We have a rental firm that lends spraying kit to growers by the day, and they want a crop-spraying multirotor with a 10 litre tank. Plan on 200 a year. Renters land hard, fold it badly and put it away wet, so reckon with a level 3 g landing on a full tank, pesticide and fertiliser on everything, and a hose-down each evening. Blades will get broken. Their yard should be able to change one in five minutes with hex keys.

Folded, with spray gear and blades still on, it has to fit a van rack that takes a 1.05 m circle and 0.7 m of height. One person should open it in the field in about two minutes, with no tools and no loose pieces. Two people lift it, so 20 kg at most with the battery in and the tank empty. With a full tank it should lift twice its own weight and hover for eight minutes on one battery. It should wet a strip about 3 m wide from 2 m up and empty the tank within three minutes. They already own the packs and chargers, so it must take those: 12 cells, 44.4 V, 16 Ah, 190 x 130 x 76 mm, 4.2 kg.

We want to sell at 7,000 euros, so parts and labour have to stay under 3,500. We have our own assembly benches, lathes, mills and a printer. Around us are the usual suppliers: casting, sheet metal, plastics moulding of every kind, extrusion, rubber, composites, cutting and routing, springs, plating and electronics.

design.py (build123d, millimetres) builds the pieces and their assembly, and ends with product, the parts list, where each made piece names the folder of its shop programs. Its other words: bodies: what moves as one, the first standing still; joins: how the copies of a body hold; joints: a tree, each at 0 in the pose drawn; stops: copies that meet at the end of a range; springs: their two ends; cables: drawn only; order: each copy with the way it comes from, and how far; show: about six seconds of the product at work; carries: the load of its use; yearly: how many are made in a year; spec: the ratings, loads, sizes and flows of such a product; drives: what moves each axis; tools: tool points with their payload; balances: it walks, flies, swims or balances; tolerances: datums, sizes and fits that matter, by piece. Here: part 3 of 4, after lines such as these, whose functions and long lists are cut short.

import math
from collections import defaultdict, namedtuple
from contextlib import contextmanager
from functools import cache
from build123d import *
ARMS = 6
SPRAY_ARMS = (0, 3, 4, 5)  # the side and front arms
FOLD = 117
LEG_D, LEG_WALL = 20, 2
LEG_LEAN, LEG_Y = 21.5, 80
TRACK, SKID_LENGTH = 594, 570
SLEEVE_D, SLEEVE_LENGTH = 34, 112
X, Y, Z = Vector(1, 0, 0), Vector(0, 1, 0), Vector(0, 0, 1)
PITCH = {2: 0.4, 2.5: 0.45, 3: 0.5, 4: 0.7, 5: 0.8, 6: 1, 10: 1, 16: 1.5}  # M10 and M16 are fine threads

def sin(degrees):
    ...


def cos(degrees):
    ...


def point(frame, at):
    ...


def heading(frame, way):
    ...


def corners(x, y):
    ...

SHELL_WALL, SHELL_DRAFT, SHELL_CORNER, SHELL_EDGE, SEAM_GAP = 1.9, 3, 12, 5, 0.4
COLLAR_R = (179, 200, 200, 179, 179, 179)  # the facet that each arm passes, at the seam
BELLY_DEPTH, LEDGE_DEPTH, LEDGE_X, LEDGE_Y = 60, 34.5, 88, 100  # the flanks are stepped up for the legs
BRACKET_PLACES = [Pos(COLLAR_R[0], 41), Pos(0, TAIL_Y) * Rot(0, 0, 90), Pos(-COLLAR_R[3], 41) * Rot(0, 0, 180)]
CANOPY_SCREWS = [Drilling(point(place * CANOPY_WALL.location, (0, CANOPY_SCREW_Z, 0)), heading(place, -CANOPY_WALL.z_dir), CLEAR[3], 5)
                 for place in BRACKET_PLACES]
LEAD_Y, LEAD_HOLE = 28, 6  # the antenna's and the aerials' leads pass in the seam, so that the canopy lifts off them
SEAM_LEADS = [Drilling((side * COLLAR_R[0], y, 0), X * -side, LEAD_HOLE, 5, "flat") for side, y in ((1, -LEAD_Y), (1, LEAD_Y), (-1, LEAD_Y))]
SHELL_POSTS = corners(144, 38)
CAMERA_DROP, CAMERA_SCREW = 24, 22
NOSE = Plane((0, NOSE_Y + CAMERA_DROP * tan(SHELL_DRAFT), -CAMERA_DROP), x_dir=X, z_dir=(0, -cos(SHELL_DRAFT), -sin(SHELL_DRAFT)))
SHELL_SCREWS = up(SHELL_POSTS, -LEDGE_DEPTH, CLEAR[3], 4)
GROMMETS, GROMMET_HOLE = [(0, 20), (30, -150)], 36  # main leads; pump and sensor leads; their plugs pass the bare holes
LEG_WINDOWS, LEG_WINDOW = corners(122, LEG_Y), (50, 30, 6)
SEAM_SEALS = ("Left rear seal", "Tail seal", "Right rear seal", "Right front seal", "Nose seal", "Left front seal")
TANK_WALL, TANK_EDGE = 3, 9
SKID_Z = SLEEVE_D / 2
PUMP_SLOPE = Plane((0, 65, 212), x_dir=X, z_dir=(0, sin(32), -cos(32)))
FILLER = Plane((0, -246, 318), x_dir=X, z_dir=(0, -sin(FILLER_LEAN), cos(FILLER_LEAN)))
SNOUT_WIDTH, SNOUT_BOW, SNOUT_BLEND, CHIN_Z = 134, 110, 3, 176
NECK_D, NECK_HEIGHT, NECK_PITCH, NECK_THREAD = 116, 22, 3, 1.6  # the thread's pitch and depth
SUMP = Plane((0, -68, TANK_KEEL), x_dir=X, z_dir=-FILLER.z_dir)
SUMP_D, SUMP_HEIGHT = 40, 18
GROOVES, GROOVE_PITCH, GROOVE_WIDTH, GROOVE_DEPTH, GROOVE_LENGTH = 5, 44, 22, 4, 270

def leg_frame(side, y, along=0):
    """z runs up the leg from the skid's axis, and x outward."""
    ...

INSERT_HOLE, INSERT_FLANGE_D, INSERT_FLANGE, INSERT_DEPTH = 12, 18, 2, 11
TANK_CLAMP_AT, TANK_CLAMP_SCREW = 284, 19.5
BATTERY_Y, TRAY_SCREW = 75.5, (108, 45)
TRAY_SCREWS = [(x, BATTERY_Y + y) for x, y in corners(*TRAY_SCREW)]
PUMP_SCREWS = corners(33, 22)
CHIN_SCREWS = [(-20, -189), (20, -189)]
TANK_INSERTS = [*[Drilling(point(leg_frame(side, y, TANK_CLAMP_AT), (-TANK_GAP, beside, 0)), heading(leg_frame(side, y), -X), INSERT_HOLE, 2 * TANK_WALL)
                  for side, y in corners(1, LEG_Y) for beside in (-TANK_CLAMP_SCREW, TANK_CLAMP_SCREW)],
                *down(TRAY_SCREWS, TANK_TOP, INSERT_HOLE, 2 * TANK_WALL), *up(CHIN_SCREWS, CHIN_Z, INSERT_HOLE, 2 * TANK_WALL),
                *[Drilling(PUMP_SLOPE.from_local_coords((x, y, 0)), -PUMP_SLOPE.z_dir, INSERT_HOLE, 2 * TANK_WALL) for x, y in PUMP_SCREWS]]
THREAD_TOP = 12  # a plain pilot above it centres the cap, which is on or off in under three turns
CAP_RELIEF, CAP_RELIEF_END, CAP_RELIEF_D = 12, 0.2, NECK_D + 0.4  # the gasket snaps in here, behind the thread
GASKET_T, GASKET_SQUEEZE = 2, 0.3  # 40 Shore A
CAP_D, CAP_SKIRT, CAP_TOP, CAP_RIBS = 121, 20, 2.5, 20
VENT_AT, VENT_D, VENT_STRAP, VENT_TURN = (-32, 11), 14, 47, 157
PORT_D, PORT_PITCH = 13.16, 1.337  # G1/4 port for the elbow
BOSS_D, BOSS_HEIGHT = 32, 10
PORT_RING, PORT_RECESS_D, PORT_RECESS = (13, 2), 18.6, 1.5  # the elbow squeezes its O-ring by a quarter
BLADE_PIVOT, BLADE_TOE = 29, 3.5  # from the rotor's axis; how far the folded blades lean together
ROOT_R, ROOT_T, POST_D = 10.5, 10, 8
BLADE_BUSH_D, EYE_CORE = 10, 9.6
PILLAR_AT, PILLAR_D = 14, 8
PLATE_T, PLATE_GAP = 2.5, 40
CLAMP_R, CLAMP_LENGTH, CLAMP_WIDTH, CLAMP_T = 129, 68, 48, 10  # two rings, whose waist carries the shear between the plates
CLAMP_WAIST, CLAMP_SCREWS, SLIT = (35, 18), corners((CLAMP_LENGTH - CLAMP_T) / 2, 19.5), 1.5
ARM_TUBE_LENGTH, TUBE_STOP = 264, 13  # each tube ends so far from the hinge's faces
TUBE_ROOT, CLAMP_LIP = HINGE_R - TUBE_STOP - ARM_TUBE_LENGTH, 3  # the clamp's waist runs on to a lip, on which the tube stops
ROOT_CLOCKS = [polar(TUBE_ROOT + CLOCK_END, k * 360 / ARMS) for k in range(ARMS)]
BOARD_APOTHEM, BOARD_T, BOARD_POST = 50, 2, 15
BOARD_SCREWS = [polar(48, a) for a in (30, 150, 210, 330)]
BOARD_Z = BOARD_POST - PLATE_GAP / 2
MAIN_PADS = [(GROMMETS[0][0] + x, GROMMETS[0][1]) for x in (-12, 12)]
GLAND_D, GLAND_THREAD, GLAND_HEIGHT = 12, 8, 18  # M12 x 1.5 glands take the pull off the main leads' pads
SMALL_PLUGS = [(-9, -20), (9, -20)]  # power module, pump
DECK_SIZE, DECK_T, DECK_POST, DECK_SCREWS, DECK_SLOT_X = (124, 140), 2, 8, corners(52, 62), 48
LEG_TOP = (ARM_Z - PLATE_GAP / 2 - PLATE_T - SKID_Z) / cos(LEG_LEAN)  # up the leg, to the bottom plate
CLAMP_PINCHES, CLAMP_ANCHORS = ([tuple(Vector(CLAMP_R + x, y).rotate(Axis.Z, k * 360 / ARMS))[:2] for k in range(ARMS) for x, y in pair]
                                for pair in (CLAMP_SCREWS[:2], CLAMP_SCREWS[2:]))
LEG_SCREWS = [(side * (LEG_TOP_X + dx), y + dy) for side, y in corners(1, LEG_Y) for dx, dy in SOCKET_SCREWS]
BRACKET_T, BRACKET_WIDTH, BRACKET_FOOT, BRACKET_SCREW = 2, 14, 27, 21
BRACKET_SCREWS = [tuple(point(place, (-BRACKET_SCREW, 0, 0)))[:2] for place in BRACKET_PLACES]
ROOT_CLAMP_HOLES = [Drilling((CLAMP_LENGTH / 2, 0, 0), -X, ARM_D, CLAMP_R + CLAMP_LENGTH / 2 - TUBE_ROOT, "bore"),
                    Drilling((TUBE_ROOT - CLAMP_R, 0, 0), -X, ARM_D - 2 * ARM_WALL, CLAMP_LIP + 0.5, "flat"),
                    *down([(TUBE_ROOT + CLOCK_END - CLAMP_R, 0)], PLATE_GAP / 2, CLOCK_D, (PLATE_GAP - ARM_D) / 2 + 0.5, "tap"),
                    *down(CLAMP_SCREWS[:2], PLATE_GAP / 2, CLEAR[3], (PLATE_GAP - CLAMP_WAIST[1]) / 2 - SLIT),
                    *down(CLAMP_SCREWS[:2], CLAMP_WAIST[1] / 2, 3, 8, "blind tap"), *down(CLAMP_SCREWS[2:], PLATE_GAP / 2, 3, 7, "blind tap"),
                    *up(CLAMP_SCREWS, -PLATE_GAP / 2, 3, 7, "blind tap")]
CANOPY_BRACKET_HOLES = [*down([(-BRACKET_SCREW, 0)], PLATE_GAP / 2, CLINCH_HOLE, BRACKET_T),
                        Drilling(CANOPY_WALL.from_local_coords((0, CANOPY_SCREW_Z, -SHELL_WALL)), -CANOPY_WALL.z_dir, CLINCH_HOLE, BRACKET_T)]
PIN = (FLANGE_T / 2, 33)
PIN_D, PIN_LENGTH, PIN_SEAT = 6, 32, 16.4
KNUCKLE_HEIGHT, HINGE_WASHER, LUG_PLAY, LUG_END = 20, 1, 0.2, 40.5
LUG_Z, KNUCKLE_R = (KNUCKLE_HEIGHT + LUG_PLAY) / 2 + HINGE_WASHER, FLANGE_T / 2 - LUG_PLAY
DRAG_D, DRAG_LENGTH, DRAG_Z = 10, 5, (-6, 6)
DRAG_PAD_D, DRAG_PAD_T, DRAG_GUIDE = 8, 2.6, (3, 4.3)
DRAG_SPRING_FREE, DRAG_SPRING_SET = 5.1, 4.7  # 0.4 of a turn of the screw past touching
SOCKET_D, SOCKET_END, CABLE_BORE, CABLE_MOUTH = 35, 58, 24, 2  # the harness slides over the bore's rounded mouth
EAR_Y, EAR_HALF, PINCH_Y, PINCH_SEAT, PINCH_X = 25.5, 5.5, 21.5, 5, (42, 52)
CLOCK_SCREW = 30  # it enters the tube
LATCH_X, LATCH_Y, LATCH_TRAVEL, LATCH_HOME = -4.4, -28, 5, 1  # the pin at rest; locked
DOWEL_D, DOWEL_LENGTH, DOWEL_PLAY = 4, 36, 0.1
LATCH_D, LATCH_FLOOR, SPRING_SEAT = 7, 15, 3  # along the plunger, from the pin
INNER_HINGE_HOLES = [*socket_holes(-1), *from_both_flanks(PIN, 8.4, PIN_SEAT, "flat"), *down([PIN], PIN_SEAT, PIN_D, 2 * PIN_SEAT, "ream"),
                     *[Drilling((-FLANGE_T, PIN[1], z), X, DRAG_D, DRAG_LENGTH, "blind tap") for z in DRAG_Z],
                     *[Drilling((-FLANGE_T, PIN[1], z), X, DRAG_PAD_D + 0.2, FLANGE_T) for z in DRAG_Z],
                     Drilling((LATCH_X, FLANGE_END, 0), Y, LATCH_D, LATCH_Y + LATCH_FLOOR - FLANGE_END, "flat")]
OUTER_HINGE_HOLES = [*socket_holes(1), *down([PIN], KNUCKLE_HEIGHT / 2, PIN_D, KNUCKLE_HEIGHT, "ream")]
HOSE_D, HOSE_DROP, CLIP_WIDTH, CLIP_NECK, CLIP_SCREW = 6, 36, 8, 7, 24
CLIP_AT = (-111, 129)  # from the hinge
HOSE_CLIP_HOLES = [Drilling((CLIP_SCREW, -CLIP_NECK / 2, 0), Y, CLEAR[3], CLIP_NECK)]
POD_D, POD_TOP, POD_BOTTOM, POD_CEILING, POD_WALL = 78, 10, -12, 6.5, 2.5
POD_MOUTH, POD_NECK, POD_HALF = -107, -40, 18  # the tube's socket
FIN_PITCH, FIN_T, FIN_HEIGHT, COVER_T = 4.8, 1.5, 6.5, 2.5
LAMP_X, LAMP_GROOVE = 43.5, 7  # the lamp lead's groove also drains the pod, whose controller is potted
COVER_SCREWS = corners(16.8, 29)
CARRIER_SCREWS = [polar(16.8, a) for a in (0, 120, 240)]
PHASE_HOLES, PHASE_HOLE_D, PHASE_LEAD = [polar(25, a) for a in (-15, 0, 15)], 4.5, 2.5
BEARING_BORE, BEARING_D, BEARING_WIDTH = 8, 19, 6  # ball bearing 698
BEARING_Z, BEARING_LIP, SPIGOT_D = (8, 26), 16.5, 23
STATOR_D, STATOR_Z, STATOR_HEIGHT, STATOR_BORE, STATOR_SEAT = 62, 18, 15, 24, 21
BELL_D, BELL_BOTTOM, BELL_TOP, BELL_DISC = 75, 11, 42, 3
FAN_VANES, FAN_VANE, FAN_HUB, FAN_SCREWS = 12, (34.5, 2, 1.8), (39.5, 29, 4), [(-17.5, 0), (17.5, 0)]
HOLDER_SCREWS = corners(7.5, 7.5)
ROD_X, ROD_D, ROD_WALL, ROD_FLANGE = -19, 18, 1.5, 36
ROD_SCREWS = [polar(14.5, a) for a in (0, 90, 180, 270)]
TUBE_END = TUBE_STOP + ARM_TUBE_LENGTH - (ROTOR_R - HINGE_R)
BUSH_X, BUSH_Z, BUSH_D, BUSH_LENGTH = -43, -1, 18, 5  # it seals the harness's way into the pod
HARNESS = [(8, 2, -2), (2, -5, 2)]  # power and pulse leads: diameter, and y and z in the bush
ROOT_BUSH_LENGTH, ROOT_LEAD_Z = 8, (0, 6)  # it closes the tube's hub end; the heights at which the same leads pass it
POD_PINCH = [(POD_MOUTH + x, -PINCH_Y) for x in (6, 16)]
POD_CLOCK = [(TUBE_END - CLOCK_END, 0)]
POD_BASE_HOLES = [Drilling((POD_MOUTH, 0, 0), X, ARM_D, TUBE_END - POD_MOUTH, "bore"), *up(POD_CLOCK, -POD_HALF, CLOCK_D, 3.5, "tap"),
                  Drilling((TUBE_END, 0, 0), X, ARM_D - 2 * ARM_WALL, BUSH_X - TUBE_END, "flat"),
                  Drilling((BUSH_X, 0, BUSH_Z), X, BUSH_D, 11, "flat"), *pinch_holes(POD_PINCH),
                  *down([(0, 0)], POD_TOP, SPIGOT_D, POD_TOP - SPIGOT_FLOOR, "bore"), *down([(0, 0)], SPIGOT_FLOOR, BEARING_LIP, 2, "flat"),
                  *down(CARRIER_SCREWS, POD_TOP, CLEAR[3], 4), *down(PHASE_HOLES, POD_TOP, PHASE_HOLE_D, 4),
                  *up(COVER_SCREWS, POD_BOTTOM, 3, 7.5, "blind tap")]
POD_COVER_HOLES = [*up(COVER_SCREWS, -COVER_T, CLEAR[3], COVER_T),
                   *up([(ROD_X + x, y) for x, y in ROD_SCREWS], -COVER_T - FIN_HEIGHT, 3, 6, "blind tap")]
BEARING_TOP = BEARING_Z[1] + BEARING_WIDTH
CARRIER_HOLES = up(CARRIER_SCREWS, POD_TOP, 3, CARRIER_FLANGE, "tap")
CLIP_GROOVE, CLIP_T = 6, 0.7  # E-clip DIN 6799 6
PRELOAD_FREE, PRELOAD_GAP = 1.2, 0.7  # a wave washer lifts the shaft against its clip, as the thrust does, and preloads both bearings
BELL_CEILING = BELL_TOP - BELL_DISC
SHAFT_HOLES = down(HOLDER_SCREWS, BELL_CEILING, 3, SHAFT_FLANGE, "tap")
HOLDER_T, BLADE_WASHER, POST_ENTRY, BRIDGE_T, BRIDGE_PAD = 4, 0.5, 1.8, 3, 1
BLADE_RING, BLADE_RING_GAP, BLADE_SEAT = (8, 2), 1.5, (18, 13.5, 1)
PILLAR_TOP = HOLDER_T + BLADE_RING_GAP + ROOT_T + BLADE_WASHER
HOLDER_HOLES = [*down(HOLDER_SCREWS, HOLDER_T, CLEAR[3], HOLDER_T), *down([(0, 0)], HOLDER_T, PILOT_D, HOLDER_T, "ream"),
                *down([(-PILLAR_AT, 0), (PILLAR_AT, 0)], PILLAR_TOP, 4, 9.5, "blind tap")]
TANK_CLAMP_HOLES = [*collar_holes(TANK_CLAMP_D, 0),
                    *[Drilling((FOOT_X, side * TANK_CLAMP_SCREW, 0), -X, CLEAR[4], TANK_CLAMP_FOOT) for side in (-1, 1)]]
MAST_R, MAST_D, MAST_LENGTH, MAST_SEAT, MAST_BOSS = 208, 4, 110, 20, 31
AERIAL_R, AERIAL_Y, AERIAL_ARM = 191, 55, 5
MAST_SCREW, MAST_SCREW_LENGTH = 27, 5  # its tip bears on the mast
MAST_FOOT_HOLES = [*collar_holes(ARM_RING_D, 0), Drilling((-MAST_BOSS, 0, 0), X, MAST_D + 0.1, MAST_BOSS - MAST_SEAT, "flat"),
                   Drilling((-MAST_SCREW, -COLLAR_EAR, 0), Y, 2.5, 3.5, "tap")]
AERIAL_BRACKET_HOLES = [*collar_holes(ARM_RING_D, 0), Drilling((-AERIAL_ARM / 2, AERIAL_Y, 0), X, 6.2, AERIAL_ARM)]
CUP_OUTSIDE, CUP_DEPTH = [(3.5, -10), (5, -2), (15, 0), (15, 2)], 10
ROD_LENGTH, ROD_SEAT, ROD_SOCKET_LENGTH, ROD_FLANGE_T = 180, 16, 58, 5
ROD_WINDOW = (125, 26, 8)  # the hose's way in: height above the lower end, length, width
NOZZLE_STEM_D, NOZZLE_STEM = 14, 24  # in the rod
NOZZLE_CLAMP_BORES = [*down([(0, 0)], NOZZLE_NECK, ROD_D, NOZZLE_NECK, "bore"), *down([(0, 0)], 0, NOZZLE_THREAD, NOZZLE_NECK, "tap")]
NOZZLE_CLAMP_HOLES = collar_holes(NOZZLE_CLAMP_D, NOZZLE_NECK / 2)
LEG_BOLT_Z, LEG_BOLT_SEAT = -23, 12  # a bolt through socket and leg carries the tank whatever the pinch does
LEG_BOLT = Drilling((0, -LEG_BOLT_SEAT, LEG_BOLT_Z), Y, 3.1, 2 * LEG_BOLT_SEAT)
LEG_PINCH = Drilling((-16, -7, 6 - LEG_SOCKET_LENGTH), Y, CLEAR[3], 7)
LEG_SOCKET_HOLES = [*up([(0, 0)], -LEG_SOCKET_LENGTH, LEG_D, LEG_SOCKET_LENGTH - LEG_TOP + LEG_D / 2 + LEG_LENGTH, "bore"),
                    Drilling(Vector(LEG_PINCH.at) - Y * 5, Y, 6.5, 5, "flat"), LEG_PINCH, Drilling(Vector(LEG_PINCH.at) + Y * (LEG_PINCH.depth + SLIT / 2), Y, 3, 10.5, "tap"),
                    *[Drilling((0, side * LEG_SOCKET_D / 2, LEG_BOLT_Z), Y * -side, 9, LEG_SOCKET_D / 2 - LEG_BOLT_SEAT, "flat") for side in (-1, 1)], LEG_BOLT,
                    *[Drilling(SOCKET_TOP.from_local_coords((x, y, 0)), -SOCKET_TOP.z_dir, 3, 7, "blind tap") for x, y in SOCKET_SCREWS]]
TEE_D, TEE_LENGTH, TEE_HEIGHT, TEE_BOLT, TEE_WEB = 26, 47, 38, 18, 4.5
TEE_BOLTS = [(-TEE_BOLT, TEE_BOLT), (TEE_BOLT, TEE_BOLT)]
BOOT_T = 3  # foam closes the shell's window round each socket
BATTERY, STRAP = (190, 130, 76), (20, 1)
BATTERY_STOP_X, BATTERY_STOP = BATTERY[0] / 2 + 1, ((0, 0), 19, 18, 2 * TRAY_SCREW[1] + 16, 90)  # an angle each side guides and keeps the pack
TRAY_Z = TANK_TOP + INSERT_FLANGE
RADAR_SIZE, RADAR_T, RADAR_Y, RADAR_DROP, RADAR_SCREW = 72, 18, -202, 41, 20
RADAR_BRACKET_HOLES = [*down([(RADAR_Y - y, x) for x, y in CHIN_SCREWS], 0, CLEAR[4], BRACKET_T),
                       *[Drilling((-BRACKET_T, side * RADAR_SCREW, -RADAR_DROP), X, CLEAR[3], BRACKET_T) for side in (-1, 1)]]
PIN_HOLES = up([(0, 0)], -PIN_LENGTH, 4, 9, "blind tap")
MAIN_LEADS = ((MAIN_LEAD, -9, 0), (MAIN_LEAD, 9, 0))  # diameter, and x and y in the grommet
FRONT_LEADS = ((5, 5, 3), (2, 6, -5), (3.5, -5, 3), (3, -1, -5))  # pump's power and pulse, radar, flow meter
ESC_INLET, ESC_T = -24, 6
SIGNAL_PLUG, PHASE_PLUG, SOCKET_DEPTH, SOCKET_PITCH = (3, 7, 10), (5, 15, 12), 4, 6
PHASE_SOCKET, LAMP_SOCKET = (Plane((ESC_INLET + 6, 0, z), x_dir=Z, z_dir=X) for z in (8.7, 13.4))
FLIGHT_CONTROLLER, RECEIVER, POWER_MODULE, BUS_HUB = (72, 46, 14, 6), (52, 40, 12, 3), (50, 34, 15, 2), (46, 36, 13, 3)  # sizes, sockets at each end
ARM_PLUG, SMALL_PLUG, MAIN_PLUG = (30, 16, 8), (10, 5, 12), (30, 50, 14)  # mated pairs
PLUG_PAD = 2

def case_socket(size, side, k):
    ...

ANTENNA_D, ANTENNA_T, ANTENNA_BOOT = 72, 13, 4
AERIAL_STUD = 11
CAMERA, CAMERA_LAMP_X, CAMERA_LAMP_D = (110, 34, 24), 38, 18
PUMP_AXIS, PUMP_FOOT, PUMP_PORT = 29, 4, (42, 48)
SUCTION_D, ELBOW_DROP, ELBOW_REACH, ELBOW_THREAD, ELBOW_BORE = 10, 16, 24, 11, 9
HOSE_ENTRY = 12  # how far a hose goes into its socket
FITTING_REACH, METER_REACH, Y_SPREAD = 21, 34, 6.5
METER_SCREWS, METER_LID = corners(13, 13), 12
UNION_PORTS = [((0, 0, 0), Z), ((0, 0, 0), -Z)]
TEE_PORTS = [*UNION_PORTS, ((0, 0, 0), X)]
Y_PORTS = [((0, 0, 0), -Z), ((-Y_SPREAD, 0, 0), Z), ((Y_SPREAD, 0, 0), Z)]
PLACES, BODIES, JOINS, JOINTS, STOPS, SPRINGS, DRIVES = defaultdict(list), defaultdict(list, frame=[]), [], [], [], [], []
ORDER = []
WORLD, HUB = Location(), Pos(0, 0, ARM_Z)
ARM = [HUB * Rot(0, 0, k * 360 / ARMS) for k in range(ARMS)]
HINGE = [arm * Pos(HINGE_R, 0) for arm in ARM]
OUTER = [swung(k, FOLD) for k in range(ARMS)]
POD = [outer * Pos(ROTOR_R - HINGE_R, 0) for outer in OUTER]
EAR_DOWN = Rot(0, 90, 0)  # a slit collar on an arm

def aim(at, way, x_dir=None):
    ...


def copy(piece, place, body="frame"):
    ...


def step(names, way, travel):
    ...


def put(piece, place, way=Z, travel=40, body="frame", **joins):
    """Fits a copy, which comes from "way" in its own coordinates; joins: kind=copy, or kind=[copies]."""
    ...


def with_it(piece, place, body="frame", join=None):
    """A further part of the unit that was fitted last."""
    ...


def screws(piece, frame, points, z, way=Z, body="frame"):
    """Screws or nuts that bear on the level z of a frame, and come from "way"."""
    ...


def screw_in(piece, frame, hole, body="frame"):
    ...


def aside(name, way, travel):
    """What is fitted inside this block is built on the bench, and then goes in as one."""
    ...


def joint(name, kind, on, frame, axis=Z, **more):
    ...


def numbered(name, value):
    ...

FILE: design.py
OPEN = {**numbered("fold", -FOLD), **numbered("latch", LATCH_HOME)}


def fit_motor(k):
    pod, arm, rotor = POD[k], f"fold {k + 1}", f"rotor {k + 1}"
    carrier = put("Stator carrier", pod, body=arm)
    inner_rings = []
    for z in reversed(BEARING_Z):
        put("Bearing outer ring", pod * Pos(0, 0, z), -Z, body=arm, press=carrier)
        inner_rings.append(with_it("Bearing inner ring", pod * Pos(0, 0, z), rotor))
        if z == BEARING_Z[1]:
            put("Bearing spacer", pod * Pos(0, 0, BEARING_Z[0] + BEARING_WIDTH), -Z, body=arm)
    stator = put("Stator", pod * Pos(0, 0, STATOR_Z), body=arm, glue=carrier)
    # The magnets are bonded and cured in the bell, and the rotor is balanced; its shaft is in the bearing before they near the stator.
    with aside(f"bell {k + 1}", Z, 50):
        bell = put("Rotor bell", pod, body=rotor)
        put("Motor fan", pod * Pos(0, 0, BELL_CEILING), -Z, body=rotor)
        screws("Tapping screw", pod, FAN_SCREWS, BELL_TOP, body=rotor)
        magnets = put("Magnet ring", pod * Pos(0, 0, STATOR_Z), -Z, body=rotor, glue=bell)
        shaft = put("Rotor shaft", pod, -Z, body=rotor)
        holder = put("Blade holder", pod * Pos(0, 0, BELL_TOP) * Rot(0, 0, 90), body=rotor)
        screws("Screw M3x10", pod, HOLDER_SCREWS, BELL_TOP + HOLDER_T, body=rotor)
        put("Wave washer", pod * Pos(0, 0, BEARING_TOP), -Z, body=rotor)
    JOINS.extend([shaft, inner, "glue"] for inner in inner_rings)  # a weak retaining compound, which sets under the preload, keeps them from creeping
    put("Shaft clip", pod * Pos(0, 0, BEARING_Z[0] - CLIP_T), -X, body=rotor, snap=shaft)
    joint(rotor, "hinge", arm, pod * Pos(0, 0, STATOR_Z), after=OPEN)
    # 0.053 N m an ampere, 30 A for long. Hovering with a full tank takes 1.25 N m at 4,000 rpm;
    # 6,200 rpm take 3 N m and give 108 N, so that the six lift 2.3 times the weight.
    DRIVES.append({"joint": rotor, "by": [stator, magnets], "rated": 1.6, "peak": 3, "speed": 6200 * 6, "brake": False})
    return holder


def fit_blades(k, holder):
    top, rotor = POD[k] * Pos(0, 0, BELL_TOP), f"rotor {k + 1}"
    pair = [(1, "a"), (-1, "b")]  # matched by their moments, to 0.2%
    for side, letter in pair if k % 2 else reversed(pair):  # the blade whose trailing edge lies under the other goes on first
        post, name = top * Pos(0, side * BLADE_PIVOT, HOLDER_T), f"blade {letter} {k + 1}"
        root = post * Pos(0, 0, BLADE_RING_GAP + ROOT_T / 2) * Rot(0, 0, 180 + side * BLADE_TOE)
        o_ring = put("Blade ring", post * Pos(0, 0, BLADE_RING_GAP / 2), body=rotor)
        put("Blade seat", post, body=rotor)
        with aside(name, Z, 40):
            blade = put("Blade cw" if k % 2 else "Blade ccw", root, body=name)
            put("Blade bush", root * Pos(0, 0, -ROOT_T / 2), body=name, press=blade)
        put("Blade washer", post * Pos(0, 0, BLADE_RING_GAP + ROOT_T), body=rotor)
        swing = sorted([0, -side * (180 + 2 * BLADE_TOE)])
        joint(name, "hinge", rotor, root, range=swing, holds_by=[o_ring, blade], after=OPEN)
        STOPS.extend({"joint": name, "at": end, "between": [blade, holder]} for end in swing)
    put("Blade bridge", top * Pos(0, 0, PILLAR_TOP) * Rot(0, 0, 90), body=rotor)
    screws("Button screw M4x12", top, [(0, -PILLAR_AT), (0, PILLAR_AT)], PILLAR_TOP + BRIDGE_T + BRIDGE_PAD, body=rotor)


def fit_pod(k, tube):
    pod, arm = POD[k], f"fold {k + 1}"
    with aside(f"pod {k + 1}", heading(pod, X), 60):
        holder = fit_motor(k)
        base = put("Pod base", pod, -Z, body=arm, clamp=tube)
        put("Harness bush", pod * aim((BUSH_X, 0, BUSH_Z), X, Y), -Z, 80, arm, press=base)
        put("Phase bush", pod * Pos(0, 0, POD_CEILING), -Z, body=arm, press=base)
        screws("Screw M3x8", pod, CARRIER_SCREWS, POD_CEILING, -Z, arm)
        with aside(f"controller {k + 1}", -Z, 40):
            cover = put("Pod cover", pod * Pos(0, 0, POD_BOTTOM), body=arm)
            controller = put("Speed controller", pod * Pos(0, 0, POD_BOTTOM), body=arm, glue=cover)
            for plug, socket in (("Phase plug", PHASE_SOCKET), ("Signal plug", LAMP_SOCKET)):  # their leads let the cover hang 35 mm lower
                put(plug, pod * Pos(0, 0, POD_BOTTOM) * socket.location, travel=8, body=arm, press=controller)
        screws("Screw M3x8", pod, COVER_SCREWS, POD_BOTTOM - COVER_T, -Z, arm)
        put("Pod lamp", pod * Pos(LAMP_X, 0, POD_BOTTOM), -Z, body=arm, glue=base)
        with_it("Pod lamp lens", pod * Pos(LAMP_X, 0, POD_BOTTOM), arm, "glue")
    screws("Screw M2.5x5", pod, POD_CLOCK, -POD_HALF, -Z, arm)
    screws("Screw M3x10", pod, POD_PINCH, PINCH_SEAT, body=arm)
    return holder


def fit_tube(k, frame, side, socket, body):
    """A tube in one half of the hinge, with its hose clip."""
    tube = put("Arm tube", frame * aim((side * TUBE_STOP, 0, 0), X * side, Z), travel=60, body=body, clamp=socket)
    screws("Screw M2.5x5", frame, [(side * CLOCK_SCREW, 0)], SOCKET_D / 2, body=body)
    screws("Screw M3x10", frame, [(side * x, PINCH_Y) for x in PINCH_X], PINCH_SEAT, body=body)
    if k in SPRAY_ARMS:
        place = frame * Pos(CLIP_AT[side > 0], 0) * EAR_DOWN
        put("Hose clip", place, Z * side, 200, body, clamp=tube)
        screw_in("Screw M3x12", place, HOSE_CLIP_HOLES[0], body)
        put("Lock nut", place * aim((CLIP_SCREW, CLIP_NECK / 2, 0), Y), travel=18, body=body)
    return tube


def fit_hinge(k):
    hinge, arm, latch = HINGE[k], f"fold {k + 1}", f"latch {k + 1}"
    bore = hinge * aim((LATCH_X, LATCH_Y, 0), Y, X)
    inner = put("Inner hinge", hinge)
    spring = put("Latch spring", bore * Pos(0, 0, SPRING_SEAT), -Z)
    plunger = put("Latch plunger", bore, -Z, body=latch)
    dowel = put("Latch dowel", hinge * Pos(LATCH_X, LATCH_Y, -DOWEL_LENGTH / 2), body=latch, press=plunger)
    for z in (-LUG_Z, LUG_Z - HINGE_WASHER):
        put("Hinge washer", hinge * Pos(*PIN, z), Y)
    outer = put("Outer hinge", OUTER[k], -Y, body=arm)
    put("Hinge pin", hinge * Pos(*PIN, PIN_SEAT))
    screws("Button screw M4x8", hinge, [PIN], -PIN_SEAT, -Z)
    for z in DRAG_Z:
        seat = hinge * aim((PIN[0] - KNUCKLE_R, PIN[1], z), -X)
        pad = put("Drag pad", seat, travel=20)
        put("Drag spring", seat * Pos(0, 0, DRAG_PAD_T), travel=15)
        put("Drag screw", seat * Pos(0, 0, DRAG_PAD_T + DRAG_SPRING_SET), travel=15)
    joint(latch, "slide", "frame", bore, range=[0, LATCH_TRAVEL])
    # The button is pressed only to unlock: on opening, the hooks' ramps push the pin aside, and it springs back behind their barbs.
    # Each pod stands beside the next hinge, so the ring of arms is eased open all round, not one arm after another
    joint(arm, "hinge", "frame", hinge * Pos(*PIN), range=[-FOLD, 0], holds_by=[pad, outer],
          after={latch: LATCH_TRAVEL, f"fold {(k - 1) % ARMS + 1}": -30})
    STOPS.extend([*({"joint": latch, "at": end, "between": [dowel, inner]} for end in (0, LATCH_TRAVEL)),
                  *({"joint": arm, "at": end, "between": [outer, inner]} for end in (-FOLD, 0))])
    SPRINGS.append({"copy": spring, "from": ["frame", point(bore, Z * LATCH_FLOOR)], "to": [latch, point(bore, Z * SPRING_SEAT)]})
    return inner, outer


def fit_arm(k):
    with aside(f"arm {k + 1}", Z, 120):
        inner, outer = fit_hinge(k)
        tube = fit_tube(k, HINGE[k], -1, inner, "frame")
        if k == 0:
            place = ARM[k] * Pos(MAST_R, 0) * EAR_DOWN
            put("Mast foot", place, -Z, 150, clamp=tube)
            screw_in("Screw M3x10", place, MAST_FOOT_HOLES[0])
        if k in (0, 3):
            side = 1 if k == 0 else -1
            place = HUB * Pos(side * AERIAL_R, 0) * EAR_DOWN
            put("Aerial bracket", place, Z * -side, 130, clamp=tube)
            screw_in("Screw M3x10", place, AERIAL_BRACKET_HOLES[0])
        put("Arm collar", ARM[k] * aim((COLLAR_R[k], 0, 0), X), -Z, 130, press=tube)
        put("Root bush", ARM[k] * aim((TUBE_ROOT, 0, 0), X, Y), -Z, press=tube)
        put("Root clamp", ARM[k] * Pos(CLAMP_R, 0), -X, 90, clamp=tube)
        holder = fit_pod(k, fit_tube(k, OUTER[k], 1, outer, f"fold {k + 1}"))
    return holder


FLOOR, CEILING = -PLATE_GAP / 2, PLATE_GAP / 2
BOARD_TOP, DECK_TOP = BOARD_Z + BOARD_T, CEILING + PLATE_T + DECK_POST + DECK_T
CONTROLLER_Y, RECEIVER_Y, POWER_MODULE_Y, BUS_HUB_Y = -22, 26, -116, 116
CASES = {  # place, sizes, and the leads in the sockets of its -x end and of its +x end
    "Flight controller": (HUB * Pos(0, CONTROLLER_Y, DECK_TOP), FLIGHT_CONTROLLER, ("power", "meter", "rotor 5", "rotor 4", "rotor 3", "bus"),
                          ("pump", "rotor 6", "rotor 1", "rotor 2", "receiver")),
    "Receiver": (HUB * Pos(0, RECEIVER_Y, DECK_TOP), RECEIVER, ("camera", "right aerial"), ("controller", "left aerial")),
    "Power module": (HUB * Pos(0, POWER_MODULE_Y, FLOOR) * Rot(0, 0, -90), POWER_MODULE, ("board", "controller"), ()),
    "Bus hub": (HUB * Pos(0, BUS_HUB_Y, FLOOR) * Rot(0, 0, -90), BUS_HUB, (), ("controller", "radar", "antenna")),
}


def socket_of(case, name):
    place, size, *ends = CASES[case]
    far = name in ends[1]
    return place * case_socket(size, 1 if far else -1, ends[far].index(name)).location


def fit_case(case, base):
    # Here and under the satellite antenna, "glue" is double-sided foam tape, which peels off
    place, size, near_end, far_end = CASES[case]
    fitted = put(case, place, glue=base)
    for name in near_end + far_end:
        put("Signal plug", socket_of(case, name), travel=8, press=fitted)


def fit_centre():
    bottom = put("Bottom plate", HUB * Pos(0, 0, FLOOR - PLATE_T))
    screws("Gland", HUB, MAIN_PADS, FLOOR - PLATE_T, -Z)
    screws("Gland nut", HUB, MAIN_PADS, FLOOR)
    screws("Standoff", HUB, SHELL_POSTS, FLOOR - PLATE_T, -Z)
    screws("Button screw M3x6", HUB, SHELL_POSTS, FLOOR)
    screws("Board standoff", HUB, BOARD_SCREWS, FLOOR)
    screws("Screw M3x8", HUB, BOARD_SCREWS, FLOOR - PLATE_T, -Z)
    board = put("Distribution board", HUB * Pos(0, 0, BOARD_Z))
    for arm in ARM:
        put("Arm plug", arm * Pos(BOARD_APOTHEM, 0, BOARD_TOP), solder=board)
    for x, y in SMALL_PLUGS:
        put("Small plug", HUB * Pos(x, y, BOARD_TOP), solder=board)
    screws("Screw M3x8", HUB, BOARD_SCREWS, BOARD_TOP)
    fit_case("Power module", bottom)
    fit_case("Bus hub", bottom)
    holders = []
    for k in range(ARMS):
        holders.append(fit_arm(k))
        screws("Screw M3x8", ARM[k] * Pos(CLAMP_R, 0), CLAMP_SCREWS, FLOOR - PLATE_T, -Z)
    with aside("top plate", Z, 60):
        put("Top plate", HUB * Pos(0, 0, CEILING))
        for k, place in enumerate(BRACKET_PLACES):
            with aside(f"canopy bracket {k + 1}", -Z, 40):
                bracket = put("Canopy bracket", HUB * place)
                for hole in CANOPY_BRACKET_HOLES:
                    put("Clinch nut", HUB * place * aim(Vector(hole.at) + hole.way * BRACKET_T, hole.way), travel=30, press=bracket)
        screws("Button screw M3x6", HUB, BRACKET_SCREWS, CEILING + PLATE_T)
        screws("Deck standoff", HUB, DECK_SCREWS, CEILING + PLATE_T)
        screws("Button screw M3x6", HUB, DECK_SCREWS, CEILING, -Z)
    screws("Screw M3x8", HUB, CLAMP_ANCHORS, CEILING + PLATE_T)
    screws("Screw M2.5x10", HUB, ROOT_CLOCKS, CEILING + PLATE_T)
    screws("Screw M3x20", HUB, CLAMP_PINCHES, CEILING + PLATE_T)
    return holders


SHELL_WASHER, SHELL_WASHER_SQUEEZED = 2, 1.8


def screw_shell(holes):
    for hole in holes:
        seat = HUB * aim(hole.at, -hole.way)
        put("Shell washer", seat, travel=10)
        put("Button screw M3x8", seat * Pos(0, 0, SHELL_WASHER_SQUEEZED), travel=18)


def fit_lower_shell():
    nose, holes = HUB * NOSE.location, [(-CAMERA_SCREW, 0), (CAMERA_SCREW, 0)]
    camera = nose * Pos(0, 0, SHELL_WASHER_SQUEEZED)
    with aside("lower shell", -Z, 90):
        shell = put("Lower shell", HUB)
        for seal in SEAM_SEALS:
            put(seal, HUB, glue=shell)
        screws("Shell washer", nose, holes, 0)
        put("Camera seal", nose, glue=shell)
        put("Camera", camera)
        for side in (-1, 1):
            with_it("Camera lamp", camera * Pos(side * CAMERA_LAMP_X, 0, CAMERA[2] - 6), join="press")
        screws("Screw M3x10", nose, holes, -SHELL_WALL, -Z)
    screw_shell(SHELL_SCREWS)
    for piece, (x, y) in zip(("Grommet", "Front grommet"), GROMMETS):
        put(piece, HUB * Pos(x, y, -BELLY_DEPTH), -Z, snap=shell)
    step([copy("Seam grommet", HUB * aim(hole.at, hole.way)) for hole in SEAM_LEADS], Z, 40)

def fit_gear(side):
    along_skid = lambda y: aim((side * TRACK / 2, y, SKID_Z), Y)
    with aside("left gear" if side > 0 else "right gear", -Z, 500):
        skid = put("Skid", along_skid(-SKID_LENGTH / 2))
        put("Skid sleeve", along_skid(-SLEEVE_LENGTH / 2), Z, 360, press=skid)
        for end in (-1, 1):
            y = end * LEG_Y
            foot = leg_frame(side, y) * aim((0, 0, 0), X, Y)
            tee = put("Skid tee", foot, X * (side * end), 240, clamp=skid)
            put("Skid sleeve", along_skid((end * (SKID_LENGTH - SLEEVE_LENGTH) - SLEEVE_LENGTH) / 2), Z * end, 130, press=skid)
            leg = put("Leg", leg_frame(side, y, LEG_D / 2))
            JOINS.append([tee, leg, "clamp"])
            screws("Screw M3x14", foot, TEE_BOLTS, TEE_WEB)
            screws("Lock nut", foot, TEE_BOLTS, -TEE_WEB, -Z)
            put("Tank clamp", leg_frame(side, y, TANK_CLAMP_AT), travel=200, clamp=leg)
            screw_in("Screw M3x10", leg_frame(side, y, TANK_CLAMP_AT), TANK_CLAMP_HOLES[0])
            head = leg_frame(side, y, LEG_TOP)
            put("Leg socket", head, clamp=leg)
            put("Screw M3x30", head * aim(LEG_BOLT.at, -Y))
            put("Lock nut", head * aim((0, LEG_BOLT_SEAT, LEG_BOLT_Z), Y), travel=18)
            screw_in("Screw M3x16", head, LEG_PINCH)
            window = HUB * Pos(side * LEG_WINDOWS[0][0], y, (SHELL_WALL - BOOT_T) / 2 - LEDGE_DEPTH) * Rot(0, 0, 90 - 90 * side)
            put("Leg boot", window, Z.rotate(Axis.Y, -LEG_LEAN), press="Lower shell-1")
    screws("Screw M3x8", HUB, [(x, y) for x, y in LEG_SCREWS if x * side > 0], FLOOR)


CAP = FILLER.offset(NECK_HEIGHT + GASKET_T - GASKET_SQUEEZE).location
OUTLET = SUMP.offset(SUMP_HEIGHT).location
ELBOW = OUTLET * Pos(0, 0, BOSS_HEIGHT) * Rot(0, 0, 90)
PUMP = PUMP_SLOPE.offset(INSERT_FLANGE).location
CHIN = Pos(0, RADAR_Y, CHIN_Z - INSERT_FLANGE) * Rot(0, 0, -90)
RADAR = CHIN * aim((0, 0, -RADAR_DROP), X, Y)


def fit_tank():
    with aside("tank", -Z, 380):
        tank = put("Tank", WORLD)
        for seat in TANK_INSERTS:
            face = aim(seat.at, -seat.way) * Pos(0, 0, INSERT_FLANGE)
            put("Tank boss", face, travel=20, weld=tank)
            with_it("Tank insert", face)
        put("Filler neck", FILLER.location, weld=tank)
        put("Outlet boss", OUTLET, weld=tank)
        put("Outlet ring", ELBOW * Pos(0, 0, -PORT_RECESS / 2))
        with aside("outlet", SUMP.z_dir, 60):
            elbow = put("Outlet elbow", ELBOW)
            put("Sump strainer", ELBOW * aim(Z * -ELBOW_THREAD, -Z), press=elbow)
        pump = put("Pump", PUMP)
        rotor = with_it("Pump rotor", PUMP, "pump")
        screws("Button screw M4x12", PUMP, PUMP_SCREWS, PUMP_FOOT)
        with aside("radar", -Z, 40):
            put("Radar bracket", CHIN)
            put("Radar", RADAR)
            with_it("Radome", RADAR, join="glue")
            for hole in RADAR_BRACKET_HOLES[2:]:
                screw_in("Screw M3x8", CHIN, hole)
        screws("Button screw M4x12", WORLD, CHIN_SCREWS, CHIN_Z - INSERT_FLANGE - BRACKET_T, -Z)
        put("Battery tray", Pos(0, 0, TRAY_Z))
        for side in (-1, 1):
            put("Battery stop", aim((side * BATTERY_STOP_X, BATTERY_Y, TRAY_Z + PLATE_T), -Z, X * -side), -Z)
        screws("Button screw M4x12", WORLD, TRAY_SCREWS, TRAY_Z + PLATE_T + BRACKET_T)
        put("Filler basket", FILLER.location, travel=70, rests=tank)
        with aside("filler cap", FILLER.z_dir, 40):
            cap = put("Filler cap", CAP)
            put("Filler gasket", CAP * Pos(0, 0, -GASKET_T), -Z, snap=cap)
        put("Vent plug", CAP * Pos(*VENT_AT, CAP_TOP) * Rot(0, 0, VENT_TURN), snap=cap)
    for side, y in corners(1, LEG_Y):
        for hole in TANK_CLAMP_HOLES[2:]:
            screw_in("Button screw M4x12", leg_frame(side, y, TANK_CLAMP_AT), hole)
    joint("pump", "hinge", "frame", PUMP * Pos(0, 0, PUMP_AXIS), Y)
    DRIVES.append({"joint": "pump", "by": [pump, rotor], "rated": 0.15, "peak": 0.3, "speed": 3000 * 6, "brake": False})


ROD_TOP = POD_BOTTOM - COVER_T - FIN_HEIGHT
ROD_END = ROD_TOP - ROD_SEAT - ROD_LENGTH
METER = Pos(83, -137, 73) * Rot(0, 0, -20)
HOSE_TEE = aim((-77, -100, 119), X, Y)
Y_PIECE = {side: aim((side * 132, -106, 360), (-side * 0.6, 0, 0.8), Y) for side in (1, -1)}
UNION = aim((-82, 0, -60), (cos(20), 0, -sin(20)))


def socket_run(place, mouth, way, entry=HOSE_ENTRY):
    """Stations (point, direction) of a hose that leaves a socket."""
    return [(point(place, Vector(mouth) - way * depth), heading(place, way)) for depth in (entry, -1)]


def port_run(place, port):
    return socket_run(place, Vector(port[0]) + port[1] * FITTING_REACH, port[1])


def between(first, *rest):
    *stations, last = rest
    return [*first, *[(Vector(at), Vector(way).normalized()) for at, way in stations], *[(at, -way) for at, way in reversed(last)]]


def riser(side):
    return between(port_run(HOSE_TEE, TEE_PORTS[side < 0]), *[((100, -100, 119), X)] * (side > 0), ((side * 202, -99, 222), Z),
                   ((side * 180, -101, 304), (-side * 0.55, 0, 0.83)), port_run(Y_PIECE[side], Y_PORTS[0]))


HOSE_BORE, HOSE_FINISH = {SUCTION_D: 7, HOSE_D: 4}, "#dfe3dc plastic"
HOSES = {  # the short hoses, which carry the fittings; the nozzle's lies in the pod's coordinates
    "Sump hose": (SUCTION_D, between(socket_run(ELBOW, (ELBOW_REACH, 0, ELBOW_DROP), X), socket_run(METER, X * -METER_REACH, -X))),
    "Suction hose": (SUCTION_D, between(socket_run(METER, X * METER_REACH, X), ((175, -105, 82), (0, 1, 0.3)), ((105, -18, 132), (-0.4, 1, 0.4)),
                                        socket_run(PUMP, (*PUMP_PORT, PUMP_AXIS), X))),
    "Pressure hose": (HOSE_D, between(socket_run(PUMP, (-PUMP_PORT[0], PUMP_PORT[1], PUMP_AXIS), -X), ((-92, -25, 143), (0, -1, -0.5)), port_run(HOSE_TEE, TEE_PORTS[2]))),
    "Left riser hose": (HOSE_D, riser(1)), "Right riser hose": (HOSE_D, riser(-1)),
    "Nozzle hose": (HOSE_D, between(port_run(UNION, UNION_PORTS[0]), ((ROD_X - 8, 0, ROD_END + ROD_WINDOW[0]), (0.55, 0, -0.83)),
                                    socket_run(WORLD, (ROD_X, 0, ROD_END + NOZZLE_STEM), Z))),
}


@cache
def make_hose(name):
    d, stations = HOSES[name]
    with BuildPart() as tube:
        with BuildLine() as path:
            for (start, leaving), (end, arriving) in zip(stations, stations[1:]):
                reach = (end - start).length / 2.7
                if (leaving - arriving).length < 1e-6:
                    Line(start, end)
                else:
                    Bezier(start, start + leaving * reach, end - arriving * reach, end)
        with BuildSketch(Plane(stations[0][0], z_dir=stations[0][1])):
            Circle(d / 2)
            Circle(HOSE_BORE[d] / 2, mode=Mode.SUBTRACT)
        sweep(path=path.line)
    return tube.part


def fit_sprayer():
    def fitting(piece, place, ports, way, body="frame"):
        """Gives, for each port, the seat and the collet that grip its hose."""
        name = copy(piece, place, body)
        step([name], way, 300)
        return [(name, with_it(piece + " collet", place * aim(Vector(at) + port * (FITTING_REACH - 3), port), body, "press")) for at, port in ports]

    def lay(piece, *ends, place=WORLD, body="frame"):
        name = copy(piece, place, body)
        ORDER.append({"put": [name], "in_place": "threaded"})
        JOINS.extend([name, end, "press"] for end in ends)

    with aside("flow meter", heading(METER, -Y), 300):
        meter = put("Flow meter", METER)
        screws("Tapping screw", METER, METER_SCREWS, METER_LID)
    left, right, inlet = fitting("Hose tee", HOSE_TEE, TEE_PORTS, -Y)
    lay("Sump hose", "Outlet elbow-1", meter)
    lay("Suction hose", meter, "Pump-1")
    lay("Pressure hose", "Pump-1", *inlet)
    lay("Left riser hose", *left, *fitting("Hose Y", Y_PIECE[1], Y_PORTS, -Y)[0])
    lay("Right riser hose", *right, *fitting("Hose Y", Y_PIECE[-1], Y_PORTS, -Y)[0])
    for k in SPRAY_ARMS:
        arm, top, end = f"fold {k + 1}", POD[k] * Pos(ROD_X, 0, ROD_TOP), POD[k] * Pos(ROD_X, 0, ROD_END)
        socket = put("Rod socket", top, -Z, body=arm)
        screws("Screw M3x10", top, ROD_SCREWS, -ROD_FLANGE_T, -Z, arm)
        tube = put("Nozzle rod", end, -Z, 60, arm, glue=socket)
        clamp = put("Nozzle clamp", end * Rot(0, 0, 180), -Z, body=arm, clamp=tube)
        nozzle = put("Nozzle body", end, -Z, body=arm)
        with_it("Nozzle cap", end, arm, "press")  # a quarter-turn bayonet
        screw_in("Screw M3x10", end * Rot(0, 0, 180), NOZZLE_CLAMP_HOLES[0], arm)
        lay("Nozzle hose", nozzle, *fitting("Hose union", POD[k] * UNION, UNION_PORTS, heading(POD[k], -Y), arm)[0], place=POD[k], body=arm)


ANTENNA_Z = MAST_SEAT + MAST_LENGTH + CUP_OUTSIDE[-1][1]
BATTERY_TOP = TRAY_Z + PLATE_T + BATTERY[2]
BATTERY_BACK, MAIN_PLUG_Z = BATTERY_Y + BATTERY[1] / 2, BATTERY_TOP - 32
PLUG_SEAT = aim((0, BATTERY_BACK, MAIN_PLUG_Z), Y, Z)  # on the pack's open rear face, with slack to be taken in both hands


def fit_avionics():
    deck = put("Deck", HUB * Pos(0, 0, DECK_TOP - DECK_T))
    screws("Button screw M3x6", HUB, DECK_SCREWS, DECK_TOP)
    fit_case("Flight controller", deck)
    fit_case("Receiver", deck)
    put("Canopy", HUB, travel=90)
    screw_shell(CANOPY_SCREWS)
    for side in (1, -1):
        put("Whip aerial", HUB * Pos(side * AERIAL_R, AERIAL_Y, -AERIAL_ARM / 2), -Z, 15)
        put("Aerial nut", HUB * Pos(side * AERIAL_R, AERIAL_Y, AERIAL_ARM / 2))
    mast = put("Mast", HUB * Pos(MAST_R, 0, MAST_SEAT), glue="Mast foot-1")
    put("Screw M2.5x5", HUB * aim((MAST_R, -MAST_D / 2 - MAST_SCREW_LENGTH, MAST_SCREW), -Y), travel=12)
    cup = put("Mast cup", HUB * Pos(MAST_R, 0, MAST_SEAT + MAST_LENGTH), glue=mast)
    put("Satellite antenna", HUB * Pos(MAST_R, 0, ANTENNA_Z), glue=cup)


def fit_battery():
    battery = copy("Battery", Pos(0, BATTERY_Y, TRAY_Z + PLATE_T))
    ORDER.append({"put": [battery], "path": [[0, 0, 5], [0, 500, 0]]})
    for side in (-1, 1):
        strap = copy("Battery strap", Pos(side * GROOVE_PITCH, BATTERY_Y, TRAY_Z))
        ORDER.append({"put": [strap], "in_place": "threaded"})
        JOINS.append([strap, battery, "tie"])
    pad = put("Plug pad", PLUG_SEAT, travel=400, glue=battery)
    put("Main plug", PLUG_SEAT * Pos(0, 0, PLUG_PAD), travel=400, glue=pad)


HOLDERS = fit_centre()
fit_lower_shell()
fit_gear(1)
fit_gear(-1)
fit_tank()
fit_sprayer()
fit_avionics()
for number, blade_holder in enumerate(HOLDERS):
    fit_blades(number, blade_holder)
fit_battery()

# ---------------------------------------------------------------- leads and hoses
CABLES = []


def via(frame, *stations, body="frame"):
    return [[body, point(frame, at), heading(frame, way)] for at, way in stations]


def lead(d, *runs, finish="black rubber"):
    CABLES.append({"d": d, "finish": finish, "through": [station for run in runs for station in run]})


def plugged(case, name, way=1):
    """A lead leaves its plug, or with way -1 arrives there."""
    return via(socket_of(case, name), (Z * (SIGNAL_PLUG[2] - SOCKET_DEPTH), Z * way))


def through_deck(case, name, way=1):
    """From a plug down through the slot beside it, or with way -1 up to it."""
    x, y, _ = socket_of(case, name).position
    return (plugged(case, name, way) + via(HUB, ((math.copysign(DECK_SLOT_X + 2, x), y, DECK_TOP - 4), Z * -way)))[::way]


# Opening an arm gives back 57 mm of its harness. It is laid in both tubes as a loose coil, which then widens to their walls and takes this up
COIL_PITCH, COIL_TURNS, COIL_R = 100, 2, (-2, 3)  # where the power and the pulse lead lie, the arm folded


def coiled(start, radius):
    """Stations at each half turn about x."""
    return [((start + k * COIL_PITCH / 2, 0, radius * (-1) ** k), (COIL_PITCH, math.tau * radius * (-1) ** k, 0)) for k in range(2 * COIL_TURNS + 1)]


def wire_arm(k):
    arm, controller = f"fold {k + 1}", POD[k] * Pos(0, 0, POD_BOTTOM)
    spare = (ARM_TUBE_LENGTH - COIL_TURNS * COIL_PITCH) / 2
    sources = (via(ARM[k], ((BOARD_APOTHEM + ARM_PLUG[0] / 2, 0, BOARD_TOP + ARM_PLUG[2] / 2), X)),
               through_deck("Flight controller", f"rotor {k + 1}") + via(ARM[k], ((BOARD_APOTHEM + 10, 0, 11), X)))
    for source, level, radius, (d, y, z) in zip(sources, ROOT_LEAD_Z, COIL_R, HARNESS):
        in_bush = [((TUBE_ROOT + run, 0, level), X) for run in (0, ROOT_BUSH_LENGTH)]
        lead(d, source, via(ARM[k], *in_bush, *coiled(TUBE_ROOT + spare, radius)), via(HINGE[k], ((-TUBE_STOP, 0, radius), X)),
             via(OUTER[k], ((TUBE_STOP, 0, radius), X), *coiled(TUBE_STOP + spare, radius), body=arm),
             via(POD[k], ((TUBE_END - 6, y, z), X), ((ESC_INLET, y, z), X), body=arm))
    for (x, y), across in zip(PHASE_HOLES, (5, 0, -5)):
        lead(PHASE_LEAD, via(controller * PHASE_SOCKET.location, ((0, across, PHASE_PLUG[2] - SOCKET_DEPTH), Z), body=arm),
             via(controller, ((x - 8, y, PHASE_SOCKET.origin.Z), X), body=arm), via(POD[k], ((x, y, POD_CEILING - 1.5), Z), ((x, y, STATOR_Z - 2.5), Z), body=arm))
    lead(1.2, via(controller * LAMP_SOCKET.location, (Z * (SIGNAL_PLUG[2] - SOCKET_DEPTH), Z), body=arm),
         via(controller, ((25, 3.2, LAMP_SOCKET.origin.Z), X), ((LAMP_X - 5, 0, 5), X), ((LAMP_X, 0, 0), -Z), body=arm))


def wire_battery():
    over, behind = BATTERY_TOP + 6, BATTERY_BACK + PLUG_PAD + MAIN_PLUG[2] / 2
    for (pad, y), (d, x, _), colour in zip(MAIN_PADS, MAIN_LEADS, ("red plastic", "black rubber")):
        level, end = MAIN_PLUG_Z - x, MAIN_PLUG[1] / 2
        lead(d, via(HUB, ((pad, y, BOARD_Z), -Z), ((pad, y, FLOOR - PLATE_T - GLAND_HEIGHT), -Z), ((x, y, -BELLY_DEPTH), -Z)),
             via(WORLD, ((x + 3, y + 20, over), (0.3, 1, 0)), ((x + 60, BATTERY_BACK, over), (0.5, 1, 0)), ((x + 80, behind + 25, level + 12), (0, -0.3, -1)),
                 ((end, behind, level), -X)), finish=colour)
        lead(d, via(WORLD, ((-end, behind, level), -X), ((-end - 40, behind + 14, level), -X), ((-end - 60, BATTERY_BACK, level), -Y)), finish=colour)


def wire_centre():
    controller, plug_top = "Flight controller", BOARD_TOP + SMALL_PLUG[2]
    (mx, my), (px, py) = SMALL_PLUGS
    lead(3, via(HUB, ((mx, my, plug_top), Z), ((mx, my - 11, plug_top + 11), -Y)), plugged("Power module", "board", -1), finish="red plastic")
    lead(2.5, through_deck(controller, "power"), via(HUB, ((-25, -52, 8), (1, -0.5, -0.5))), plugged("Power module", "controller", -1))
    lead(2.5, plugged(controller, "receiver"), via(HUB, ((DECK_SLOT_X + 5, 3, DECK_TOP + 6), Y)), plugged("Receiver", "controller", -1))
    lead(2.5, through_deck(controller, "bus"), via(HUB, ((-30, 35, 18), (0.5, 1, -0.1))), plugged("Bus hub", "controller", -1))
    lead(3, via(HUB * NOSE.location, ((0, 0, SHELL_WASHER_SQUEEZED), -Z)),
         via(HUB, ((0, -156, FLOOR), (0, 0.6, 0.8)), ((0, -130, 3), Y), ((0, -80, 8), Y), ((-34, -15, 17), (-0.4, 1, 0))), through_deck("Receiver", "camera", -1))
    for side, name in ((1, "left aerial"), (-1, "right aerial")):
        lead(1.8, via(HUB, ((side * AERIAL_R, AERIAL_Y, AERIAL_STUD - AERIAL_ARM / 2), Z), ((side * (AERIAL_R + 3), AERIAL_Y - 12, 19), -Y),
                      ((side * (COLLAR_R[0] + 6), LEAD_Y, 7), -Z), ((side * (COLLAR_R[0] - 1), LEAD_Y, 0), X * -side), ((side * 85, LEAD_Y, 10), X * -side)),
             through_deck("Receiver", name, -1))
    lead(3.5, via(HUB, ((MAST_R, -ANTENNA_D / 2 - ANTENNA_BOOT, ANTENNA_Z + ANTENNA_T / 2), -Y), ((MAST_R + 3, -51, ANTENNA_Z - 8), -Z), ((MAST_R + 12, -30, 30), -Z),
                  ((MAST_R - 8, -LEAD_Y, 0), -X), ((85, -LEAD_Y, 0), -X), ((42, 0, 17), (-0.4, 1, 0)), ((24, 42, 16), (-0.5, 1, -0.2))), plugged("Bus hub", "antenna", -1))
    # pump, radar and flow meter: down through the front grommet and along the front leg
    gx, gy = GROMMETS[1]
    under_floor = lambda x: via(HUB, ((x, -70, FLOOR), (0, -0.4, -1)))
    (power, pulse, radar, meter), (power_way, pulse_way, radar_way, meter_way) = zip(
        *[(d, via(HUB, ((gx + x, gy + y + 22, -38), -Y), ((gx + x, gy + y, -BELLY_DEPTH), -Z))) for d, x, y in FRONT_LEADS])
    to_pump = lambda drop: (via(Pos(0, -drop, -drop), ((100, -142, 362), (1, 0.1, -0.6)), ((196, -126, 268), (0.3, 0, -1)), ((170, -70, 178), (-0.5, 1, -0.4)),
                                ((98, 70, 180), (-0.5, 1, 0.3))) + via(PUMP, ((24, 2 * drop - 40, PUMP_AXIS), -X)))
    lead(power, via(HUB, ((px, py, plug_top), Z), ((px, py - 17, plug_top + 16), -Y)), under_floor(10), power_way, to_pump(0))
    lead(pulse, through_deck(controller, "pump"), via(HUB, ((17, -56, 8), (-0.5, -0.6, -1))), under_floor(15), pulse_way, to_pump(3))
    lead(radar, plugged("Bus hub", "radar"), via(HUB, ((0, 72, FLOOR - 2), (0, -0.6, -1)), ((30, 30, -36), -Y)), radar_way,
         via(WORLD, ((100, -152, 366), (1, 0, -0.6)), ((222, -130, 262), (0.6, 0, -1)), ((250, -150, 150), (-0.2, -0.4, -1)), ((140, -205, 146), (-1, -0.1, 0.15))),
         via(RADAR, ((RADAR_SIZE / 2, 22, RADAR_T / 2), -X)))
    lead(meter, through_deck(controller, "meter"), via(HUB, ((-16, -50, 8), (0.5, -0.7, -1))), under_floor(-12), meter_way,
         via(WORLD, ((96, -147, 352), (1, 0, -0.6)), ((190, -136, 258), (0.2, 0, -1)), ((150, -130, 125), (-1, 0, -0.3))), via(METER, ((0, 0, 16), -Z)))


def plumb_arms():
    """The long hoses, which bend with the hinges."""
    for side, beside, ahead in ((1, 0, 5), (-1, 3, 4)):
        for k, port, detour in ((ahead, Y_PORTS[1], [((side * 104, -155, 404), (0, -1, 0.3))]),
                                (beside, Y_PORTS[2], [((side * 106, -74, 398), Y), ((side * 150, -8, 424), (side, 0.5, 0.3))])):
            arm, (mouth, out) = f"fold {k + 1}", port_run(UNION, UNION_PORTS[1])[1]
            lead(HOSE_D, via(Y_PIECE[side], (Vector(port[0]) + Z * FITTING_REACH, Z)), via(WORLD, *detour),
                 via(HINGE[k], ((CLIP_AT[0] - 8, 0, -HOSE_DROP), X), ((-40, 0, -HOSE_DROP), X)),
                 via(OUTER[k], ((50, 0, -HOSE_DROP), X), ((CLIP_AT[1] + 8, 0, -HOSE_DROP), X), body=arm), via(POD[k], (mouth - out, -out), body=arm), finish=HOSE_FINISH)


for number in range(ARMS):
    wire_arm(number)
wire_battery()
wire_centre()
plumb_arms()


# ---------------------------------------------------------------- the list of pieces
def thread(male, d, pitch, start, end):
    return {"male": male, "d": d, "pitch": pitch, "from": Vector(start), "to": Vector(end)}


def tapped(holes):
    return [thread(False, h.d, PITCH[h.d], h.at, Vector(h.at) + h.way * h.depth) for h in holes if "tap" in h.kind]


def unit(name, material, finish, grams, *threads):
    return {"bought": name, "material": material, "finish": finish, "grams": grams, **({"threads": threads} if threads else {})}


BLACK = "black plastic"
CARBON = ("phenolic laminate", "#26272a plastic")
ALLOY, HARD_ALLOY = ("aluminium 6061-T6", "black anodised"), ("aluminium 7075-T6", "black anodised")
SHEET_ALLOY, STAINLESS = ("aluminium 5052-H32", "black anodised"), ("stainless steel 303", "stainless steel")
BLADE = ("PA6-GF30", "#383b3f plastic")
SHELL, SEAL, POLYTHENE = ("ASA", "#f0f0f8 plastic"), ("rubber EPDM", "black rubber"), ("HDPE", "#ececf2 plastic")
MADE = {
    "Canopy": SHELL, "Lower shell": SHELL, "Arm collar": SEAL, "Canopy bracket": SHEET_ALLOY, "Root clamp": (*ALLOY, tapped(ROOT_CLAMP_HOLES)),
    "Bottom plate": CARBON, "Top plate": CARBON, "Deck": CARBON, "Distribution board": ("FR4", "black plastic"),
    "Arm tube": CARBON, "Inner hinge": (*HARD_ALLOY, tapped(INNER_HINGE_HOLES)), "Outer hinge": (*HARD_ALLOY, tapped(OUTER_HINGE_HOLES)),
    "Latch plunger": STAINLESS, "Drag pad": ("phosphor bronze", "bronze"),
    "Latch spring": ("stainless steel 304", "stainless steel"), "Hose clip": ("PA6", BLACK),
    "Pod base": (*ALLOY, tapped(POD_BASE_HOLES)), "Pod cover": (*ALLOY, tapped(POD_COVER_HOLES)), "Harness bush": SEAL, "Root bush": SEAL, "Phase bush": SEAL,
    "Stator carrier": ("aluminium 6061-T6", "aluminium", tapped(CARRIER_HOLES)), "Bearing spacer": ("aluminium 6061-T6", "aluminium"),
    "Rotor shaft": (*STAINLESS, tapped(SHAFT_HOLES)), "Rotor bell": ALLOY, "Motor fan": ("PA12", BLACK),
    "Blade holder": (*HARD_ALLOY, tapped(HOLDER_HOLES)), "Blade bridge": HARD_ALLOY, "Blade ccw": BLADE, "Blade cw": BLADE,
    "Leg": CARBON, "Skid": CARBON, "Skid sleeve": ("foam", "#3a3b3d foam"), "Skid tee": ("PA6-GF30", BLACK), "Leg boot": ("foam", "#3a3b3d foam"),
    "Leg socket": (*ALLOY, tapped(LEG_SOCKET_HOLES)), "Tank clamp": (*ALLOY, tapped(TANK_CLAMP_HOLES)),
    "Tank": POLYTHENE, "Filler neck": (*POLYTHENE, [thread(True, NECK_D, NECK_PITCH, Z * 0, Z * THREAD_TOP)]),
    "Outlet boss": (*POLYTHENE, [thread(False, PORT_D, PORT_PITCH, Z * -TANK_WALL, Z * (BOSS_HEIGHT - PORT_RECESS))]),
    "Filler cap": ("PP", BLACK, [thread(False, NECK_D, NECK_PITCH, Z * -CAP_SKIRT, Z * -CAP_RELIEF)]),
    "Vent plug": ("silicone", "#f4f4ee plastic"), "Filler gasket": SEAL,
    "Battery tray": CARBON, "Battery stop": SHEET_ALLOY, "Radar bracket": SHEET_ALLOY,
    "Rod socket": ALLOY, "Nozzle rod": CARBON, "Nozzle clamp": (*ALLOY, tapped(NOZZLE_CLAMP_HOLES + NOZZLE_CLAMP_BORES)),
    "Mast foot": (*ALLOY, tapped(MAST_FOOT_HOLES)), "Mast": CARBON, "Mast cup": ALLOY, "Aerial bracket": (*ALLOY, tapped(AERIAL_BRACKET_HOLES)),
}
MOTOR = "frameless brushless outrunner motor 6215, 180 KV, 48 V, stator and magnet ring"
PUMP_UNIT = "brushless diaphragm pump with motor and pulse-controlled driver, 48 V 60 W, 5 L/min"
CAMERA_UNIT, RADAR_UNIT = "pilot's camera with two LED lamps, 12 V 5 W", "obstacle radar 24 GHz, CAN, 12 V 2 W"
TANK_BOSS = "blind spin-weld boss of HDPE with a moulded-in knurled brass insert M4"
LAMP_UNIT = "LED navigation lamp 5 V 1 W"
NOZZLE = "flat fan spray nozzle with anti-drip valve, 50 mesh screen and bayonet cap"
# Every screw and stud that has no nylon-insert nut goes in with medium threadlocker.
BOUGHT = {
    **{f"Screw M3x{length}": {"bought": f"ISO4762 M3x{length}", "finish": "stainless steel"} for length in (8, 10, 12, 14, 16, 20, 30)},
    **{f"Screw M2.5x{length}": {"bought": f"ISO4762 M2.5x{length}", "finish": "stainless steel"} for length in (5, 10)},
    "Tapping screw": {"bought": "TAPPING 2.2x6.5", "finish": "stainless steel"}, "Clinch nut": {"bought": "CLINCH M3", "finish": "stainless steel"},
    **{f"Button screw {size}": {"bought": f"ISO7380 {size}", "finish": "stainless steel"} for size in ("M3x6", "M3x8", "M4x8", "M4x12")},
    "Lock nut": {"bought": "ISO10511 M3", "finish": "stainless steel"}, "Aerial nut": {"bought": "ISO4035 M6x0.75", "finish": "stainless steel"},
    "Hinge washer": unit("acetal thrust washer 6.2 x 10 x 1", "acetal (POM)", BLACK, 0.07),
    "Blade washer": unit("acetal thrust washer 8.2 x 18 x 0.5", "acetal (POM)", BLACK, 0.15), "Blade seat": unit("acetal thrust washer 13.5 x 18 x 1", "acetal (POM)", BLACK, 0.2),
    "Blade bush": unit(f"wrapped bush {POST_D} x {BLADE_BUSH_D} x {ROOT_T}, stainless back, PTFE lined", "stainless steel 316", "stainless steel", 2),
    "Outlet ring": {"bought": "ORING {}x{}".format(*PORT_RING), "material": "rubber FKM"},
    "Blade ring": {"bought": "ORING {}x{}".format(*BLADE_RING), "material": "rubber EPDM"}, "Shell washer": unit("rubber washer 3.2 x 7 x 2", *SEAL, 0.1),
    "Latch dowel": unit(f"hardened and ground stainless dowel pin ISO 8734 {DOWEL_D} x {DOWEL_LENGTH}", "stainless steel 420", "stainless steel", 3.5),
    "Wave washer": unit(f"wave spring washer 8.2 x 11, {PRELOAD_FREE} high, 25 N at {PRELOAD_GAP}", "stainless spring steel 301", "stainless steel", 0.1),
    "Shaft clip": {"bought": f"DIN6799 {CLIP_GROOVE}"},
    "Bearing outer ring": {"bought": "BEARING 698"}, "Bearing inner ring": {"bought": "BEARING 698"},
    "Hinge pin": unit(f"hardened stainless pivot pin {PIN_D} x {PIN_LENGTH} with socket head, tapped M4", "stainless steel 420", "blackened steel", 7, *tapped(PIN_HOLES)),
    "Drag screw": unit(f"stainless flat-point set screw M{DRAG_D} x {PITCH[DRAG_D]}, {DRAG_LENGTH} long", "stainless steel 304", "blackened steel", 2.2,
                       thread(True, DRAG_D, PITCH[DRAG_D], Z * 0, Z * DRAG_LENGTH)),
